Hello,

We run beach hotels and rent out folding deck chairs for lying back by the pool and on the sand. Our present ones rust or rot within a few seasons, so we want a new one, 5,000 a year. We aim to pay no more than 75 euros each, ex works.

The chair stays outdoors all season in sun, rain and salt air. Guests in swimwear touch the frame after it has stood in full sun, so it mustn't burn them. Our staff should be able to renew a scuffed frame by hand. Whatever the guest lies on must come off for washing without tools.

It must carry a 120 kg adult every day and pass EN 581 for outdoor seating. We need at least three recline positions, spread over 10 degrees or more, which one person can set without tools. Nothing hard should come closer together than 400 mm beside the hips, yet the open chair may be at most 700 mm wide, because we set them out in rows.

At night they go on shelves. Folded, a chair may be at most 80 mm thick and 1.6 m long. One attendant carries two at a time, so 7 kg each is the limit.

The maker will be a general outdoor furniture works. It bends and welds tube, powder coats, saws, steam-bends, moulds and CNC-routs timber, turns, upholsters and sews, and it buys castings, plastics, textiles and hardware from the usual suppliers.

Please send us a proposal.

Kind regards,
Purchasing, beach operations

## Design

**What has to be held up**

A 120 kg guest weighs 1,180 N. People drop into deck chairs, so I size for 1,600 N standing still. The mass limit of 7 kg and the folded thickness of 80 mm push towards few, slender pieces.

First, what the guest lies on. Wooden slats over about a metre would be some 18 pieces of 448 x 50 x 12 mm. In a wood of 650 kg/m3 that is 3.1 kg on top of the frame, which brings the chair near 9 kg. A cloth sling weighs a few hundred grams and can be washed, so I take a sling.

For the frame, aluminium tube would be light and wouldn't rot, but bare metal in full sun is what the brief warns about, and a scuffed coating can't be renewed by hand. Wood stays bearable to the skin and can be sanded and oiled. Beech is cheaper but rots outdoors. Teak lasts, at about 650 kg/m3. It is dear, so the 75 euros has to be saved in the shaping: every long rail is straight, planed and routed, with no steam bending, and the cross rails come from moulded strip.

**Three frames in one plane**

A long back frame crosses a seat frame on a main pivot, and the sling hangs between the head of one and the knees of the other. The sitter's weight tries to flatten this cross, so something must hold the angle. With half the load on the rear feet, the moment about the main pivot is 800 N x 0.70 m = 560 Nm. A toothed hinge of 30 mm radius on each side would see 280 Nm / 0.03 m = 9.3 kN on its teeth. A prop from the back frame to the seat frame acts 0.36 m from the pivot in the steepest position, so it needs 1.6 kN, or 0.8 kN a side. The sling's front end adds to that, and I size for 1 kN a side. The prop wins.

Stacked on one another, frames 50, 36 and 36 mm deep would fold to 122 mm. So they nest: seat frame innermost, back frame round it, prop outside. With 24 mm rails and 2 mm gaps, the width is 448 + 2 x (3 x 24 + 2 x 2) = 600 mm. That leaves 448 mm between the seat rails for the hips.

Nesting also sets the lengths. Folded, the seat rails (1,105 mm) must lie between the back frame's foot rail and its sling rail; 12 and 13.5 mm remain at the ends. The prop folds up in line with the back frame, so its bar must lie beyond the head rail. With the bar 525 mm from the prop pivot, it clears by 20 mm. The folded chair is then 1,480 mm long.

**Notches that hold by weight**

The prop's bar stands in notches in the top edge of the seat rails. Four notches, 470 to 680 mm behind the main pivot at 70 mm pitch, put the back at about 48, 43, 38 and 33.5 degrees to the ground. The bar's edges are fully round, R11, and bed in R11.5 roots. The prop pushes rearward and down, against a steep rear wall, so more load seats it harder. In front of each root is a 25 degree ramp. Lifting the head lets the bar ride forward over it and drop into the next notch, with no latch or spring.

A bar that missed the last notch would slide off the rails and let the back fall. So a teak block, 56 x 16 mm and 14 high, is glued and pegged on each seat rail, close behind that notch. At 1 kN its glue sees 1,000 / (56 x 16) = 1.1 MPa.

The notches are 22 mm deep and leave 28 mm of rail. In the steepest position 400 N on a rear foot acts 312 mm behind the first notch, and 124,800 Nmm over a section modulus of about 2,970 mm3 gives 42 MPa. Teak breaks at about 97. A 36 mm rail would keep only 14 mm under the same notch and reach about 175 MPa. That is why the seat rails are 50 deep.

The back rails have no notches, and 24 x 36 mm is enough. With three quarters of the load on the front feet, each takes 600 N. In the flattest position that is 600 x 0.83 x 470 = 234,060 Nmm at the main pivot hole, or about 50 MPa.

**Pivots that don't clamp**

A plain bolt would turn its thread against the wood, and tightening it would clamp the rails. I buy brass sleeve nuts, 10 x 40 mm, with an M8 screw pulled tight against the sleeve's end. Damp teak attacks zinc and steel. The heads are then 40 mm apart however hard the screw is tightened. A 1.6 mm nylon washer in the 2 mm gap leaves 0.4 mm of float. At 1 kN the sleeve presses on the wood with 1,000 / (10 x 19) = 5.3 MPa.

With 45 mm sleeves the eight brass heads would lie only 0.5 mm below the surface, within reach of skin. The shorter sleeves put them in 5 mm recesses, under nylon caps 2.5 mm thick. Each cap has a plug that is glued into the head's socket, and nothing stands proud.

**Holding the cloth without tools**

Screwed battens would hold the sling but need a screwdriver on every wash day. Instead, each end of the cloth has a sewn pocket, which passes through a 5 mm slot between two cross rails. A teak rod in the pocket, 18 mm thick at the knees and 15 at the head, can't follow it back. Under load the rod's ends lie between the side rails. With the sling slack, the pocket is drawn clear and the rod pushed out.

The sling is polyester canvas, 436 mm wide and 0.5 thick, cut as a plain rectangle. Its long edges are bound with bought tape. If both ends hung as flat as 20 degrees, flatter than they do, the pull would be 1,600 / (2 x sin 20) = 2.3 kN. I use that for the cross rails. They are 32 mm wide, except the foot rail, which is 26, and the head rail, which is up to 73 for its hand slot. The top sling rail spans 500 mm. If it were 22 mm thick, 2,300 x 500 / 8 over 3,460 mm3 would be about 42 MPa in its own plane. With the rod's wedging and bending through the thickness I estimate up to about 85 MPa altogether, too close to teak's 97.

So the top sling rail and the three seat cross rails are 27 mm thick; the other cross rails stay at 22. The pull then gives 143,750 / 4,310 = 33 MPa, the wedging about a third of that, or 11, and half the pull through the thickness 71,875 / 3,640 = 20. That makes about 64 MPa, still to be tested. The extra 5 mm lies on the sitter's side, so that the rods stay between the side rails.

**Joints and making**

At 5,000 a year, fixtures and a CNC router pay, but special tooling for single pieces doesn't. Side rails are planed stock with ends, notches, mortises and holes routed. Cross rails are moulded strip, tenoned at both ends, and one seat cross rail serves in three places. The head rail is tenoned as a straight strip, then its crown and hand slot are routed. Tenons are 19.5 mm long in 20 mm mortises, with 4 mm of wood left outside. They are set in waterproof glue, and a 5 mm teak peg is glued through each.

Each frame is glued and pegged by itself, the seat frame with its two bar stops, then sanded and oiled. The seat frame is laid in the back frame; washers, sleeves, screws and caps go in. The back frame is then swung open, because the seat rails would cover the inner ends of the prop's pivots, and the prop frame follows in the same way. Last, the sling's pockets are fed through the slots and the rods pushed in.

**Against the brief**

- 120 kg sitter: to be tested. The sums above stay below teak's 97 MPa at 1,600 N, but that is for dry, clear wood loaded briefly. Damp, years of daily use and the sling's seams aren't in them and must be worked out before release, first for the top sling rail.
- EN 581: to be tested. Finger traps between the folding frames and under the dropping bar have to be worked out first.
- Sand: not shown. Each foot is a rail end 24 mm wide under up to 600 N; if trials show it sinking too far, it needs a broader foot.
- Recline: met, four positions (three asked) over about 14 degrees (10 asked), set by hand.
- Hip room: met, 448 mm (at least 400).
- Open width: met, 600 mm (at most 700).
- Folded: met, about 68 mm thick over the front rod and the bar stops, and 1,480 mm long (at most 80 and 1,600).
- Mass: met, 6.2 kg (at most 7).
- Weather and renewal by hand: answered by oiled teak, brass, nylon and polyester; the life outdoors is to be tested.
- Hot frame: answered by teak, and by nylon caps over the eight brass heads; to be tested in full sun.
- Washing without tools: met, both rods push out by hand.
- 75 euros: not costed. Straight rails, shared strip and bought hardware serve it, but timber with its waste, bought parts and labour must be priced before release.

Tipping sets the length of the back rails' lower ends. If they reached 380 mm below the main pivot, the front feet would stand slightly behind the knee rail in the steepest notch. I estimate that the empty chair would tip forward under 790 N on that rail's front edge, or 475 N on the tips of the seat rails. An adult who perches there could tip it. So the lower ends reach 480 mm, and the front feet stand 23 mm ahead of those tips in the steepest notch and further ahead in the others.

The price is a higher knee rail. Its front edge stands about 75 mm higher than on the shorter feet in the steepest notch, at about 495 mm, and about 53 mm higher in the flattest, at about 380. Whether short guests lie and get up easily is to be tried.

A further risk: the user must see that the bar is seated before sitting down. This stays open: a bar set down on or behind the bar stops can still slide off the rails, and the stops must be reshaped to prevent it.

Nothing in the frames latches them when folded, so each chair comes with a bought polyester strap, 25 x 400 mm, with a plastic buckle. For carrying, it closes round the three side rails of one side, which measure about 250 mm round. In use it stays on the foot rail. The model that follows leaves the strap out.

design.py (build123d, millimetres) builds the pieces and their assembly, and ends with product, the parts list, where each made piece names the folder of its shop programs. Its other words: bodies: what moves as one, the first standing still; joins: how the copies of a body hold; joints: a tree, each at 0 in the pose drawn; after: joints that move first; holds_by: the pair that keeps a setting, or hand, or load; lifted: off the floor for this move; stops: copies that meet at the end of a range; order: each copy with the way it comes from, and how far; show: about six seconds of the product at work; along: threaded on before the wire is fixed; prop: only held or worked on; slings: cloth or cord fast to two bodies; seat: steadied by a rider; in_place: wound, tied or threaded where it sits; carries: the load of its use; yearly: how many are made in a year; spec: the ratings, loads, sizes and flows of such a product.

FILE: design.py
"""Folding teak deck chair: three nested frames and a cloth sling.

Pieces are sketched in side view, x along their frame and y square to it; z runs across the chair.
"""
from math import acos, asin, atan2, degrees, hypot, radians, sin, sqrt

from build123d import *


WIDTH = 600  # over the prop arms
THICK = 24  # of all side rails
GAP = 2  # between neighbouring frames
PROP_INSIDE = WIDTH - 2 * THICK
BACK_INSIDE = PROP_INSIDE - 2 * (GAP + THICK)
SEAT_INSIDE = BACK_INSIDE - 2 * (GAP + THICK)

# Side rails, of straight-grained teak free of knots; places along a frame count from its own pivot
BACK_DEPTH, BACK_FOOT, BACK_TOP = 36, -480, 915
SEAT_DEPTH, SEAT_FRONT, SEAT_FOOT = 50, -310, 795
PROP_DEPTH, PROP_TOP, PROP_END = BACK_DEPTH, -25, 570
PROP_PIVOT = 430  # up the back rail
ARCH = 0.7  # radius of an arched end, as a share of the rail's depth
CORNER_R, EDGE_R = 6, 4

# Cross rails
CROSS_THICK, CROSS_R = 22, 5
SLING_RAIL_THICK = 27  # of the sling rail and the seat cross rails, with the extra on the sitter's side
NARROW, WIDE = 26, 32
BAR_R = CROSS_THICK / 2  # the prop bar's edges are fully round
FOOT_RAIL_AT, BAR_AT = -335, 525
REAR_RAIL_AT = 750
SLOT = 5  # between the paired rails that take the sling
TOP_SLOT_AT, FRONT_SLOT_AT = 843, -240
BESIDE_SLOT = (SLOT + WIDE) / 2
SLING_RAIL_AT, HEAD_RAIL_AT = TOP_SLOT_AT - BESIDE_SLOT, TOP_SLOT_AT + BESIDE_SLOT
SEAT_RAILS_AT = (FRONT_SLOT_AT - BESIDE_SLOT, FRONT_SLOT_AT + BESIDE_SLOT, REAR_RAIL_AT)

# Head rail; heights count from its lower edge
HEAD_END, HEAD_MIDDLE = 57, 73
CROWN_LENGTH = 140  # of the convex middle, between two hollow sweeps
GRIP_LENGTH, GRIP_WIDTH, GRIP_AT = 110, 25, 39

# Round-ended mortises and tenons, set in waterproof glue and pegged
MORTISE_WIDTH, MORTISE_DEPTH = 16, 20
TENON_LENGTH, SHOULDER, TENON_PLAY, LEAD_IN = 19.5, 2, 0.1, 1
PEG_D, PEG_HOLE = 5, 5.1  # stock dowel, glued through side rail and tenon
PEG_AT = 8  # from the shoulder
PEG_PAST = 13  # beyond the middle of the side rail
PEG_ROOM = 1  # under its tip

# Notches: sawteeth with ramps from crest to root, and roots that bed the prop bar's round edge
NOTCH_PLAY = 0.5  # a side
NOTCH_R = BAR_R + NOTCH_PLAY
NOTCH_DEPTH, RAMP_ANGLE = 22, 25
NOTCH_FIRST, NOTCH_PITCH = 470, 70
NOTCH_COUNT = 4
NOTCH_Y = SEAT_DEPTH / 2 - NOTCH_DEPTH + NOTCH_R
NOTCHES = [NOTCH_FIRST + i * NOTCH_PITCH for i in range(NOTCH_COUNT)]
NOTCH_IN_USE = 1
PROP_REACH = BAR_AT + WIDE / 2 - NOTCH_R  # from its pivot to the centre of the root in which it stands

# Bar stops: blocks on the flat of the seat rails' top edges, close behind the last notch, to catch a bar that misses it
STOP_LENGTH, STOP_WIDTH, STOP_HEIGHT, STOP_R = 56, THICK - 2 * EDGE_R, 14, 3
STOP_AT = NOTCHES[-1] + NOTCH_R + CORNER_R + 0.5 + STOP_LENGTH / 2

# Pivots: a plain sleeve nut through both rails, an M8 screw tightened against its end, and a washer between the rails
SLEEVE_D, SLEEVE_LENGTH, THREAD_DEPTH = 10, 40, 15
SCREW_D, SCREW_PITCH, SCREW_LENGTH = 8, 1.25, 12
CAP_D, CAP_THICK, KEY_SIZE, KEY_DEPTH = 20, 2, 4, 3  # the flat heads of both
COVER_D, COVER_THICK, PLUG_D, PLUG_LENGTH = 20, 2.5, 3.9, 2.5  # nylon caps over the heads, with plugs glued into the sockets
SNUG_HOLE, RUNNING_HOLE = 10.1, 10.5  # in the inner rail, and in the outer one that turns on the sleeve
RECESS_D, RECESS_DEPTH = 21, (2 * THICK + GAP - SLEEVE_LENGTH) / 2
WASHER_BORE, WASHER_D, WASHER_THICK = 10.5, 18, 1.6  # ISO 7092; thinner than the gap, so the rails aren't clamped

# Sling of polyester canvas
SLING_WIDTH, CLOTH = 436, 0.5
BINDING, TAPE = 12, 0.3
BED = (CLOTH + TAPE) / 2  # from the wood to the middle of the cloth, with the tape squeezed to half
SEAT_SAG, BACK_SAG = (-59, 190), (31, 1200)  # it hangs in two arcs (first slope, radius), deep enough to fold flat with slack
FOLD_R, SEAM_LAP = 1.5 * CLOTH, 15  # each end is turned in and stitched into a pocket; this seam lies in the slot

# Keeper rods: a pocket is sewn so close that its bound mouths grip the rod; once seated, the rod also ends against the side rails
FRONT_ROD_D, TOP_ROD_D = 18, 15
FRONT_END_PLAY, TOP_END_PLAY = 1.4, 0.8  # at each end; a rod sawn long still enters a narrow frame

# Each side rail's pivots, the edge that its pegs enter by, and its joints (place, width of the cross rail)
BACK_RAIL = dict(ends=(BACK_FOOT, BACK_TOP), depth=BACK_DEPTH, running=[0], snug=[PROP_PIVOT], notches=[], peg_edge=-1,
                 joints=[(FOOT_RAIL_AT, NARROW), (SLING_RAIL_AT, WIDE), (HEAD_RAIL_AT, WIDE)])
SEAT_RAIL = dict(ends=(SEAT_FRONT, SEAT_FOOT), depth=SEAT_DEPTH, running=[], snug=[0], notches=NOTCHES, peg_edge=-1,
                 joints=[(x, WIDE) for x in SEAT_RAILS_AT])
PROP_ARM = dict(ends=(PROP_TOP, PROP_END), depth=PROP_DEPTH, running=[0], snug=[], notches=[], peg_edge=1,
                joints=[(BAR_AT, WIDE)])


def polar(length, angle):
    return Vector(length, 0).rotate(Axis.Z, angle)


def tangent(circle_a, circle_b):
    """Heading of the line from one circle onto the next; a circle of positive radius lies to its left."""
    (a, radius_a), (b, radius_b) = circle_a, circle_b
    run = b - a
    return degrees(atan2(run.Y, run.X) - asin((radius_b - radius_a) / run.length))


def triangle(notch):
    """With the bar in that notch: the angles from seat frame to back frame, and from back frame to prop."""
    base = hypot(NOTCHES[notch], NOTCH_Y)
    at_main = acos((PROP_PIVOT**2 + base**2 - PROP_REACH**2) / (2 * PROP_PIVOT * base))
    at_prop = acos((PROP_PIVOT**2 + PROP_REACH**2 - base**2) / (2 * PROP_PIVOT * PROP_REACH))
    return degrees(at_main + asin(NOTCH_Y / base)), degrees(at_prop) - 180


def heel(end, depth):
    """Centre of the lower corner of an arched end, on which a leg stands."""
    radius = ARCH * depth
    setback = radius - sqrt((radius - CORNER_R) ** 2 - (depth / 2 - CORNER_R) ** 2)
    return Vector(end - setback if end > 0 else end + setback, CORNER_R - depth / 2)


# The three frames in side view, with all four heels on the floor
OPENING, PROP_ANGLE = triangle(NOTCH_IN_USE)
FRONT_HEEL, REAR_HEEL = heel(BACK_FOOT, BACK_DEPTH).rotate(Axis.Z, OPENING), heel(SEAT_FOOT, SEAT_DEPTH)
SEAT_ANGLE = -tangent((FRONT_HEEL, CORNER_R), (REAR_HEEL, CORNER_R))
SEAT = Pos(0, CORNER_R - REAR_HEEL.rotate(Axis.Z, SEAT_ANGLE).Y) * Rot(Z=SEAT_ANGLE)
BACK = SEAT * Rot(Z=OPENING)
PROP = BACK * Pos(PROP_PIVOT, 0) * Rot(Z=PROP_ANGLE)


def notch_outline():
    """A sawtooth about the centre of its root: a ramp in front and a steep wall behind."""
    ramp_foot = polar(NOTCH_R, -90 - RAMP_ANGLE)
    ramp_top = ramp_foot + polar(NOTCH_DEPTH / sin(radians(RAMP_ANGLE)), 180 - RAMP_ANGLE)
    with BuildSketch() as notch:
        with BuildLine():
            Polyline(ramp_foot, ramp_top, (NOTCH_R, ramp_top.Y), (NOTCH_R, 0))
            ThreePointArc((NOTCH_R, 0), (0, -NOTCH_R), ramp_foot)
        make_face()
    return notch.sketch


def side_outline(rail):
    """Side view of a side rail: arched ends, notches, and every corner rounded."""
    (start, end), half, radius = rail["ends"], rail["depth"] / 2, ARCH * rail["depth"]
    rise = radius - sqrt(radius**2 - half**2)
    with BuildSketch() as outline:
        with BuildLine():
            first = ThreePointArc((start + rise, half), (start, 0), (start + rise, -half))
            last = ThreePointArc((end - rise, -half), (end, 0), (end - rise, half))
            Line(first @ 1, last @ 0)
            Line(last @ 1, first @ 0)
        make_face()
        for x in rail["notches"]:
            add(Pos(x, NOTCH_Y) * notch_outline(), mode=Mode.SUBTRACT)
        levels = outline.vertices().group_by(Axis.Y)
        fillet(levels[0] + levels[-1], CORNER_R)
    return outline.sketch


def mortise_size(width):
    return width - 2 * SHOULDER, MORTISE_WIDTH


def tenon_size(width):
    return [size - TENON_PLAY for size in mortise_size(width)]


def peg_length(rail):
    return rail["depth"] / 2 + PEG_PAST


def peg_holes(rail, side):
    """The mouth of each peg hole in a side rail, z out of the wood."""
    edge = rail["peg_edge"]
    return [Pos(x, edge * rail["depth"] / 2, side * PEG_AT) * Rot(X=-90 * edge) for x, _ in rail["joints"]]


def side_rail(rail, side):
    """A side rail with its inner face on z = 0; side is -1 for the left one and 1 for the right."""
    inner_face = Plane((0, 0, 0), x_dir=(1, 0, 0), z_dir=(0, 0, -side))
    outer_face = Plane((0, 0, side * THICK), x_dir=(1, 0, 0), z_dir=(0, 0, side))
    with BuildPart() as part:
        extrude(side_outline(rail), THICK, dir=outer_face.z_dir)
        levels = part.edges().group_by(Axis.Z)
        fillet(levels[0] + levels[-1], EDGE_R)
        for x, width in rail["joints"]:
            with BuildSketch(Pos(x, 0)):
                SlotOverall(*mortise_size(width))
            extrude(amount=side * MORTISE_DEPTH, mode=Mode.SUBTRACT)
        with Locations(*peg_holes(rail, side)):
            Hole(PEG_HOLE / 2, peg_length(rail) + PEG_ROOM)
        if rail["notches"]:  # the peg of the bar stop
            with Locations(Pos(STOP_AT, rail["depth"] / 2, side * THICK / 2) * Rot(X=-90)):
                Hole(PEG_HOLE / 2, peg_length(BACK_RAIL) - STOP_HEIGHT + PEG_ROOM)
        for face, places, hole in ((inner_face, rail["snug"], SNUG_HOLE), (outer_face, rail["running"], RUNNING_HOLE)):
            for x in places:
                with Locations(face * Pos(x, 0)):
                    CounterBoreHole(hole / 2, RECESS_D / 2, RECESS_DEPTH)
    return part.part


def make_back_rail_left():
    return side_rail(BACK_RAIL, -1)


def make_back_rail_right():
    return side_rail(BACK_RAIL, 1)


def make_seat_rail_left():
    return side_rail(SEAT_RAIL, -1)


def make_seat_rail_right():
    return side_rail(SEAT_RAIL, 1)


def make_prop_arm_left():
    return side_rail(PROP_ARM, -1)


def make_prop_arm_right():
    return side_rail(PROP_ARM, 1)


def tenons(width, span):
    """The two tenons of a cross rail, each drilled for its peg."""
    with BuildPart() as pair:
        with BuildSketch(Plane.XY.offset(span / 2)):
            SlotOverall(*tenon_size(width))
        extrude(amount=TENON_LENGTH)
        chamfer(pair.edges().group_by(Axis.Z)[-1], LEAD_IN)
        with Locations(Plane.XZ * Pos(0, span / 2 + PEG_AT)):
            Hole(PEG_HOLE / 2)
        mirror(about=Plane.XY)
    return pair.part


def cross_rail(width, span, thick=CROSS_THICK):
    with BuildPart() as part:
        with BuildSketch():
            with Locations((0, (thick - CROSS_THICK) / 2)):
                RectangleRounded(width, thick, CROSS_R)
        extrude(amount=span / 2, both=True)
        add(tenons(width, span))
    return part.part


def make_foot_rail():
    return cross_rail(NARROW, BACK_INSIDE)


def make_sling_rail():
    return cross_rail(WIDE, BACK_INSIDE, SLING_RAIL_THICK)


def make_seat_cross_rail():
    return cross_rail(WIDE, SEAT_INSIDE, SLING_RAIL_THICK)


def make_prop_bar():
    with BuildPart() as part:
        with BuildSketch():
            SlotOverall(WIDE, 2 * BAR_R)
        extrude(amount=PROP_INSIDE / 2, both=True)
        add(tenons(WIDE, PROP_INSIDE))
    return part.part


def head_outline():
    """Front view of the head rail, about the line of its tenons."""
    half, low = BACK_INSIDE / 2, -WIDE / 2
    blend = low + HEAD_MIDDLE - (HEAD_MIDDLE - HEAD_END) * CROWN_LENGTH / BACK_INSIDE
    with BuildSketch() as outline:
        with BuildLine():
            base = Polyline((-half, low + HEAD_END), (-half, low), (half, low), (half, low + HEAD_END))
            crown = ThreePointArc((CROWN_LENGTH / 2, blend), (0, low + HEAD_MIDDLE), (-CROWN_LENGTH / 2, blend))
            TangentArc(base @ 1, crown @ 0, tangent=(-1, 0))
            TangentArc(base @ 0, crown @ 1, tangent=(1, 0))
        make_face()
        with Locations((0, low + GRIP_AT)):
            SlotOverall(GRIP_LENGTH, GRIP_WIDTH, mode=Mode.SUBTRACT)
    return outline.sketch


def make_head_rail():
    with BuildPart() as part:
        extrude(Plane.ZX * head_outline(), CROSS_THICK / 2, both=True)
        levels = part.edges().group_by(Axis.Y)
        fillet([edge for edge in levels[0] + levels[-1] if abs(edge.center().Z) < BACK_INSIDE / 2 - 1], CROSS_R)
        add(tenons(WIDE, BACK_INSIDE))
    return part.part


def dowel(diameter, length):
    """From z = 0 down."""
    with BuildPart() as part:
        with BuildSketch():
            Circle(diameter / 2)
        extrude(amount=-length)
    return part.part


def make_short_peg():
    return dowel(PEG_D, peg_length(BACK_RAIL))


def make_long_peg():
    return dowel(PEG_D, peg_length(SEAT_RAIL))


def make_bar_stop():
    with BuildPart() as part:
        with BuildSketch():
            Rectangle(STOP_LENGTH, STOP_WIDTH)
        extrude(amount=STOP_HEIGHT)
        fillet(part.edges().group_by(Axis.Z)[-1], STOP_R)
        Hole(PEG_HOLE / 2)
    return part.part


def make_top_keeper_rod():
    return dowel(TOP_ROD_D, BACK_INSIDE - 2 * TOP_END_PLAY)


def make_front_keeper_rod():
    return dowel(FRONT_ROD_D, SEAT_INSIDE - 2 * FRONT_END_PLAY)


def make_washer():
    with BuildPart() as part:
        with BuildSketch():
            Circle(WASHER_D / 2)
        extrude(amount=WASHER_THICK)
        Hole(WASHER_BORE / 2)
    return part.part


def flat_headed(diameter, length):
    """A shank from z = 0 down, under a flat head with a hexagon socket."""
    with BuildPart() as part:
        with BuildSketch():
            Circle(CAP_D / 2)
        extrude(amount=CAP_THICK)
        add(dowel(diameter, length))
        with BuildSketch(Plane.XY.offset(CAP_THICK)):
            RegularPolygon(KEY_SIZE / 2, 6, major_radius=False)
        extrude(amount=-KEY_DEPTH, mode=Mode.SUBTRACT)
    return part.part


def make_pivot_screw():
    return flat_headed(SCREW_D, SCREW_LENGTH)


def make_pivot_cap():
    with BuildPart() as part:
        with BuildSketch():
            Circle(COVER_D / 2)
        extrude(amount=COVER_THICK)
        add(dowel(PLUG_D, PLUG_LENGTH))
    return part.part


def make_sleeve_nut():
    with BuildPart() as part:
        add(flat_headed(SLEEVE_D, SLEEVE_LENGTH))
        with BuildSketch(Plane.XY.offset(-SLEEVE_LENGTH)):
            Circle(SCREW_D / 2)
        extrude(amount=THREAD_DEPTH, mode=Mode.SUBTRACT)
    return part.part


def rod_seat(rod_d):
    """How far a keeper rod lies behind the middle of its slot, drawn against the rounded edges of both rails."""
    reach = hypot(CROSS_R + 2 * BED + rod_d / 2, FOLD_R)
    return CROSS_THICK / 2 - CROSS_R + sqrt(reach**2 - (SLOT / 2 + CROSS_R) ** 2)


def sling_end(slot, way, rod_d):
    """The circles that one end of the cloth follows: from its turned-in edge in the slot, where the three layers
    are stitched together, round the keeper rod, up through the slot and over the sling's rail."""
    near, far = SLOT / 2 + CROSS_R, SLOT / 2 + WIDE - CROSS_R
    low, high = CROSS_THICK / 2 - CROSS_R, SLING_RAIL_THICK - CROSS_THICK / 2 - CROSS_R
    over, tucked = CROSS_R + BED, SLOT / 2 - BED - 2 * FOLD_R
    circles = [(tucked, -SEAM_LAP / 2, 0), (tucked - FOLD_R, SEAM_LAP / 2, FOLD_R), (-near, -low, -over),
               (0, -rod_seat(rod_d), rod_d / 2 + BED), (near, -low, -over), (near, high, -over), (far, high, -over)]
    return [((slot * Pos(way * x, y)).position, radius) for x, y, radius in circles]


def sling_turns():
    """The middle of the cloth, knees to head: each turn's centre, radius (+ to the left), heading and angle."""
    circles = sling_end(SEAT * Pos(FRONT_SLOT_AT, 0), 1, FRONT_ROD_D)
    for slope, radius in (SEAT_SAG, BACK_SAG):
        last_centre, last_radius = circles[-1]
        circles.append((last_centre + polar(2 * CLOTH, slope) + polar(radius - last_radius, slope + 90), radius))
    circles += reversed(sling_end(BACK * Pos(TOP_SLOT_AT, 0), -1, TOP_ROD_D))
    headings = [tangent(a, b) for a, b in zip(circles, circles[1:])]
    return [(centre, radius, before, (after - before) % (360 if radius > 0 else -360))
            for (centre, radius), before, after in zip(circles, headings[:1] + headings, headings + headings[-1:])]


def sling_face(shift):
    """Start, middle and end of each turn, so far to the right of the middle of the cloth."""
    return [[centre + polar(radius + shift, heading - 90 + share * angle) for share in (0, 0.5, 1)]
            for centre, radius, heading, angle in sling_turns()]


def sling_outline(thick):
    """Side view of a band so thick along the middle of the cloth."""
    upper, lower = sling_face(-thick / 2), sling_face(thick / 2)
    with BuildSketch() as outline:
        with BuildLine():
            for arcs in (upper, lower):
                for arc in arcs[1:-1]:
                    ThreePointArc(*arc)
                for before, after in zip(arcs, arcs[1:]):
                    Line(before[-1], after[0])
            for end in (0, -1):
                Line(upper[end][0], lower[end][0])
        make_face()
    return outline.sketch


def make_sling():
    with BuildPart() as part:
        extrude(sling_outline(CLOTH), SLING_WIDTH / 2, both=True)
    return part.part


def binding(side):
    """The tape round one long edge of the cloth, which lies on z = 0."""
    with BuildPart() as part:
        extrude(Pos(Z=side * TAPE) * sling_outline(CLOTH + 2 * TAPE), BINDING, dir=(0, 0, -side))
        extrude(sling_outline(CLOTH), BINDING, dir=(0, 0, -side), mode=Mode.SUBTRACT)
    return part.part


def make_binding_left():
    return binding(-1)


def make_binding_right():
    return binding(1)


seat, back, prop = (Plane.YZ.location * frame for frame in (SEAT, BACK, PROP))
top_rod, front_rod = back * Pos(TOP_SLOT_AT, -rod_seat(TOP_ROD_D)), seat * Pos(FRONT_SLOT_AT, -rod_seat(FRONT_ROD_D))


def pivot_places(out):
    """So far out from the outer face of each pivot's inner rail: main pivots left and right, then the prop's."""
    return [frame * Rot(X=flip) * Pos(0, 0, inside / 2 + THICK + out)
            for frame, inside in ((seat, SEAT_INSIDE), (prop, BACK_INSIDE)) for flip in (180, 0)]


def peg_places(frame, rail, inside):
    return [frame * Pos(0, 0, side * inside / 2) * hole for side in (-1, 1) for hole in peg_holes(rail, side)]


def stop_places(up):
    """So far up from the top edges of the seat rails, left and right, at the middle of each bar stop."""
    return [seat * Pos(STOP_AT, SEAT_DEPTH / 2 + up, side * (SEAT_INSIDE + THICK) / 2) * Rot(X=-90) for side in (-1, 1)]

if __name__ == "__main__":
    seat_cross_rail, short_peg, long_peg = make_seat_cross_rail(), make_short_peg(), make_long_peg()
    screw, sleeve_nut, washer = make_pivot_screw(), make_sleeve_nut(), make_washer()
    bar_stop, pivot_cap = make_bar_stop(), make_pivot_cap()
    assembly = Compound(children=[
        seat * Pos(0, 0, -SEAT_INSIDE / 2) * make_seat_rail_left(),  # Seat rail left-1
        seat * Pos(0, 0, SEAT_INSIDE / 2) * make_seat_rail_right(),  # Seat rail right-1
        *[seat * Pos(x, 0) * seat_cross_rail for x in SEAT_RAILS_AT],  # Seat cross rail
        *[place * long_peg for place in peg_places(seat, SEAT_RAIL, SEAT_INSIDE)],  # Long peg
        back * Pos(0, 0, -BACK_INSIDE / 2) * make_back_rail_left(),  # Back rail left-1
        back * Pos(0, 0, BACK_INSIDE / 2) * make_back_rail_right(),  # Back rail right-1
        back * Pos(FOOT_RAIL_AT, 0) * make_foot_rail(),  # Foot rail-1
        back * Pos(SLING_RAIL_AT, 0) * make_sling_rail(),  # Sling rail-1
        back * Pos(HEAD_RAIL_AT, 0) * make_head_rail(),  # Head rail-1
        *[place * short_peg for place in peg_places(back, BACK_RAIL, BACK_INSIDE)],  # Short peg
        prop * Pos(0, 0, -PROP_INSIDE / 2) * make_prop_arm_left(),  # Prop arm left-1
        prop * Pos(0, 0, PROP_INSIDE / 2) * make_prop_arm_right(),  # Prop arm right-1
        prop * Pos(BAR_AT, 0) * make_prop_bar(),  # Prop bar-1
        *[place * short_peg for place in peg_places(prop, PROP_ARM, PROP_INSIDE)],  # Short peg
        *[place * bar_stop for place in stop_places(0)],  # Bar stop
        *[place * short_peg for place in stop_places(STOP_HEIGHT)],  # Short peg
        *[place * washer for place in pivot_places(0)],  # Washer
        *[place * sleeve_nut for place in pivot_places(RECESS_DEPTH - THICK + SLEEVE_LENGTH)],  # Sleeve nut
        *[place * Rot(X=180) * screw for place in pivot_places(RECESS_DEPTH - THICK)],  # Pivot screw
        *[place * pivot_cap for place in pivot_places(RECESS_DEPTH - THICK + SLEEVE_LENGTH + CAP_THICK)],  # Pivot cap
        *[place * Rot(X=180) * pivot_cap for place in pivot_places(RECESS_DEPTH - THICK - CAP_THICK)],  # Pivot cap
        Plane.YZ.location * make_sling(),  # Sling-1
        Plane.YZ.location * Pos(0, 0, -SLING_WIDTH / 2) * make_binding_left(),  # Binding left-1
        Plane.YZ.location * Pos(0, 0, SLING_WIDTH / 2) * make_binding_right(),  # Binding right-1
        top_rod * Pos(0, 0, BACK_INSIDE / 2 - TOP_END_PLAY) * make_top_keeper_rod(),  # Top keeper rod-1
        front_rod * Pos(0, 0, SEAT_INSIDE / 2 - FRONT_END_PLAY) * make_front_keeper_rod(),  # Front keeper rod-1
    ])


def copies(name, first, last):
    return [f"{name}-{n}" for n in range(first, last + 1)]


# Each frame: its left and right side rails, its cross rails and its pegs
FRAMES = {
    "seat": (["Seat rail left-1", "Seat rail right-1"], copies("Seat cross rail", 1, 3), copies("Long peg", 1, 6)),
    "back": (["Back rail left-1", "Back rail right-1"], ["Foot rail-1", "Sling rail-1", "Head rail-1"], copies("Short peg", 1, 6)),
    "prop": (["Prop arm left-1", "Prop arm right-1"], ["Prop bar-1"], copies("Short peg", 7, 8)),
}
SLING = ["Sling-1", "Binding left-1", "Binding right-1"]
STOPS, STOP_PEGS = copies("Bar stop", 1, 2), copies("Short peg", 9, 10)


def frame_joins(sides, crosses, pegs):
    corners = [(side, cross) for side in sides for cross in crosses]
    return [join for (side, cross), peg in zip(corners, pegs)
            for join in ([cross, side, "glue"], [peg, side, "glue"], [peg, cross, "glue"])]


def glue_up(name, frame, rail):
    (left, right), crosses, pegs = FRAMES[name]
    return [{"put": [left]},
            {"put": crosses, "from": [1, 0, 0], "travel": 2 * TENON_LENGTH},
            {"put": [right], "from": [1, 0, 0], "travel": 2 * TENON_LENGTH},
            {"put": pegs, "from": Plane(frame).y_dir * rail["peg_edge"], "travel": rail["depth"]}]


def fit_pivots(first, washers_from):
    """Washers between the rails, sleeve nuts from the outside and screws from the inside, then caps over both."""
    return [{"put": copies("Washer", first, first + 1), "from": washers_from, "travel": 60},
            *[{"put": [f"{name}-{n}"], "from": [way * side, 0, 0], "travel": 50}
              for name, way in (("Sleeve nut", 1), ("Pivot screw", -1)) for n, side in ((first, -1), (first + 1, 1))],
            *[{"put": [f"Pivot cap-{n + shift}"], "from": [way * side, 0, 0], "travel": 50}
              for shift, way in ((0, 1), (4, -1)) for n, side in ((first, -1), (first + 1, 1))]]


def setting(notch, lift=0):
    """The joints' values with the bar in that notch, or lifted so many degrees out of it."""
    opening, prop_angle = triangle(notch)
    return {"recline": opening - OPENING + lift, "prop": prop_angle - PROP_ANGLE}


LIFT = 4  # degrees that free the bar from its notches
RAISED = 25  # degrees that the back is tipped forward while the prop is swung down
PROP_SWING = [-27.1, 254.5]  # the bar then meets the seat rails: ahead of the notches, or swung right over the head
RECLINE = [-OPENING, 173.6 - OPENING]  # from flat, just before the rear rail draws the sling taut, until the foot rail meets the seat rails
TEAK = ["Seat rail left", "Seat rail right", "Seat cross rail", "Back rail left", "Back rail right", "Foot rail", "Sling rail",
        "Head rail", "Prop arm left", "Prop arm right", "Prop bar", "Bar stop", "Short peg", "Long peg", "Top keeper rod", "Front keeper rod"]
CANVAS = {"material": "fabric", "finish": "#5f9bd0 fabric"}  # limp polyester
BRASS = {"material": "brass C360", "finish": "brass"}
THREAD = {"d": SCREW_D, "pitch": SCREW_PITCH}

product = {
    "name": "Folding teak deck chair",
    "yearly": 5000,

    "pieces": {
        **{name: {"folder": name.lower().replace(" ", "_"), "material": "teak", "finish": "teak"} for name in TEAK},
        "Sling": {"folder": "sling", **CANVAS},
        **{f"Binding {side}": {"bought": f"woven polyester binding tape 25 wide, {side} length", **CANVAS} for side in ("left", "right")},
        "Sleeve nut": {"bought": f"flat-head sleeve nut M{SCREW_D}, {SLEEVE_D} x {SLEEVE_LENGTH}, hexagon socket", **BRASS,
                       "threads": [{"male": False, **THREAD, "from": [0, 0, -SLEEVE_LENGTH], "to": [0, 0, THREAD_DEPTH - SLEEVE_LENGTH]}]},
        "Pivot screw": {"bought": f"flat-head connector screw M{SCREW_D} x {SCREW_LENGTH}, hexagon socket", **BRASS,
                        "threads": [{"male": True, **THREAD, "from": [0, 0, 0], "to": [0, 0, -SCREW_LENGTH]}]},
        "Washer": {"bought": f"nylon washer {WASHER_BORE} x {WASHER_D} x {WASHER_THICK}", "material": "PA6", "finish": "white plastic"},
        "Pivot cap": {"bought": f"nylon cover cap {COVER_D} x {COVER_THICK}, with plug for a {KEY_SIZE} mm hexagon socket",
                      "material": "PA6", "finish": "white plastic"},
    },
    # The sling's top pocket goes with the back frame, both rods turn stiffly in their pockets, and washers lie free
    "bodies": {
        "seat": [*sum(FRAMES["seat"], []), *STOPS, *STOP_PEGS, *SLING],
        "back": [*sum(FRAMES["back"], []), "Top keeper rod-1",
                 *copies("Sleeve nut", 3, 4), *copies("Washer", 3, 4), *copies("Pivot screw", 3, 4),
                 *copies("Pivot cap", 3, 4), *copies("Pivot cap", 7, 8)],
        "prop": sum(FRAMES["prop"], []),
        "front rod": ["Front keeper rod-1"],
    },
    "joins": [*[join for frame in FRAMES.values() for join in frame_joins(*frame)], *[[tape, "Sling-1", "sew"] for tape in SLING[1:]],
              *[join for side, stop, peg in zip(FRAMES["seat"][0], STOPS, STOP_PEGS)
                for join in ([stop, side, "glue"], [peg, side, "glue"], [peg, stop, "glue"])],
              *[[f"Pivot cap-{n + shift}", f"{name}-{n}", "glue"]
                for name, shift in (("Sleeve nut", 0), ("Pivot screw", 4)) for n in range(1, 5)]],
    # The bar holds in a notch of both seat rails at once, and out of the notches a hand holds the frames
    # The chair is lifted only to fold it; as it reclines, its feet slide on the floor
    "joints": [
        {"name": "recline", "type": "hinge", "on": "seat", "moves": "back", "at": seat.position, "axis": [1, 0, 0],
         "range": RECLINE, "after": {"prop": -PROP_ANGLE}, "holds_by": ["Prop bar-1", "Seat rail left-1"], "lifted": True},
        {"name": "prop", "type": "hinge", "on": "back", "moves": "prop", "at": prop.position, "axis": [1, 0, 0],
         "range": PROP_SWING, "after": {"recline": RAISED}, "holds_by": ["Prop bar-1", "Seat rail right-1"]},
        {"name": "rod", "type": "hinge", "on": "seat", "moves": "front rod", "at": front_rod.position, "axis": [1, 0, 0]},
    ],
    # Each stop is met on both seat rails
    "stops": [{"joint": "recline", "at": RECLINE[1], "between": ["Foot rail-1", "Seat rail left-1"]},
              *[{"joint": "prop", "at": end, "between": ["Prop bar-1", "Seat rail left-1"]} for end in PROP_SWING]],
    "slings": [[copy, "front rod", "back"] for copy in SLING],
    # The seat and back frames are screwed together lying flat in one another, then opened for the prop frame and the sling
    "order": [
        *glue_up("seat", seat, SEAT_RAIL),
        {"put": STOPS, "from": Plane(seat).y_dir, "travel": 50},
        {"put": STOP_PEGS, "from": Plane(seat).y_dir, "travel": 50},
        {"group": "back frame", "steps": glue_up("back", back, BACK_RAIL)},
        {"group": "prop frame", "steps": glue_up("prop", prop, PROP_ARM)},
        {"put": ["@back frame"], "from": -Plane(seat).x_dir, "travel": 350},
        *fit_pivots(1, [0, 0, 1]),
        {"put": ["@prop frame"], "from": Plane(seat).y_dir, "travel": 100},
        *fit_pivots(3, [0, -1, 0]),
        {"group": "bound sling", "steps": [{"put": ["Sling-1"]}, *[{"put": [tape], "from": [side, 0, 0], "travel": 2 * BINDING}
                                                                   for tape, side in zip(SLING[1:], (-1, 1))]]},
        {"put": ["@bound sling"], "in_place": "threaded"},
        # Each pocket is pulled out clear of the side rails, has its rod pushed in from the side and is drawn back
        {"put": ["Top keeper rod-1", "Front keeper rod-1"], "along": "Sling-1"},
    ],
    "show": [
        {"move": setting(NOTCH_IN_USE, LIFT), "seconds": 0.4},
        {"move": setting(-1, LIFT), "seconds": 1},
        {"move": setting(-1), "seconds": 0.5},
        {"move": setting(-1, LIFT), "seconds": 0.4},
        {"move": {"prop": -PROP_ANGLE}, "seconds": 0.9},
        {"move": {"recline": -OPENING}, "seconds": 1},
        {"move": {"recline": RAISED}, "seconds": 1.1},
        {"move": {"prop": 0}, "seconds": 0.8},
        {"move": {"recline": 0}, "seconds": 0.6},
    ],
    "carries": [{"on": ["Sling-1"], "newtons": 1200}],
    "spec": {"size": [600, 1090, 970], "grams": 6200, "loads": [{"on": "Sling-1", "newtons": 1600, "way": [0, 0, -1]}]},
}
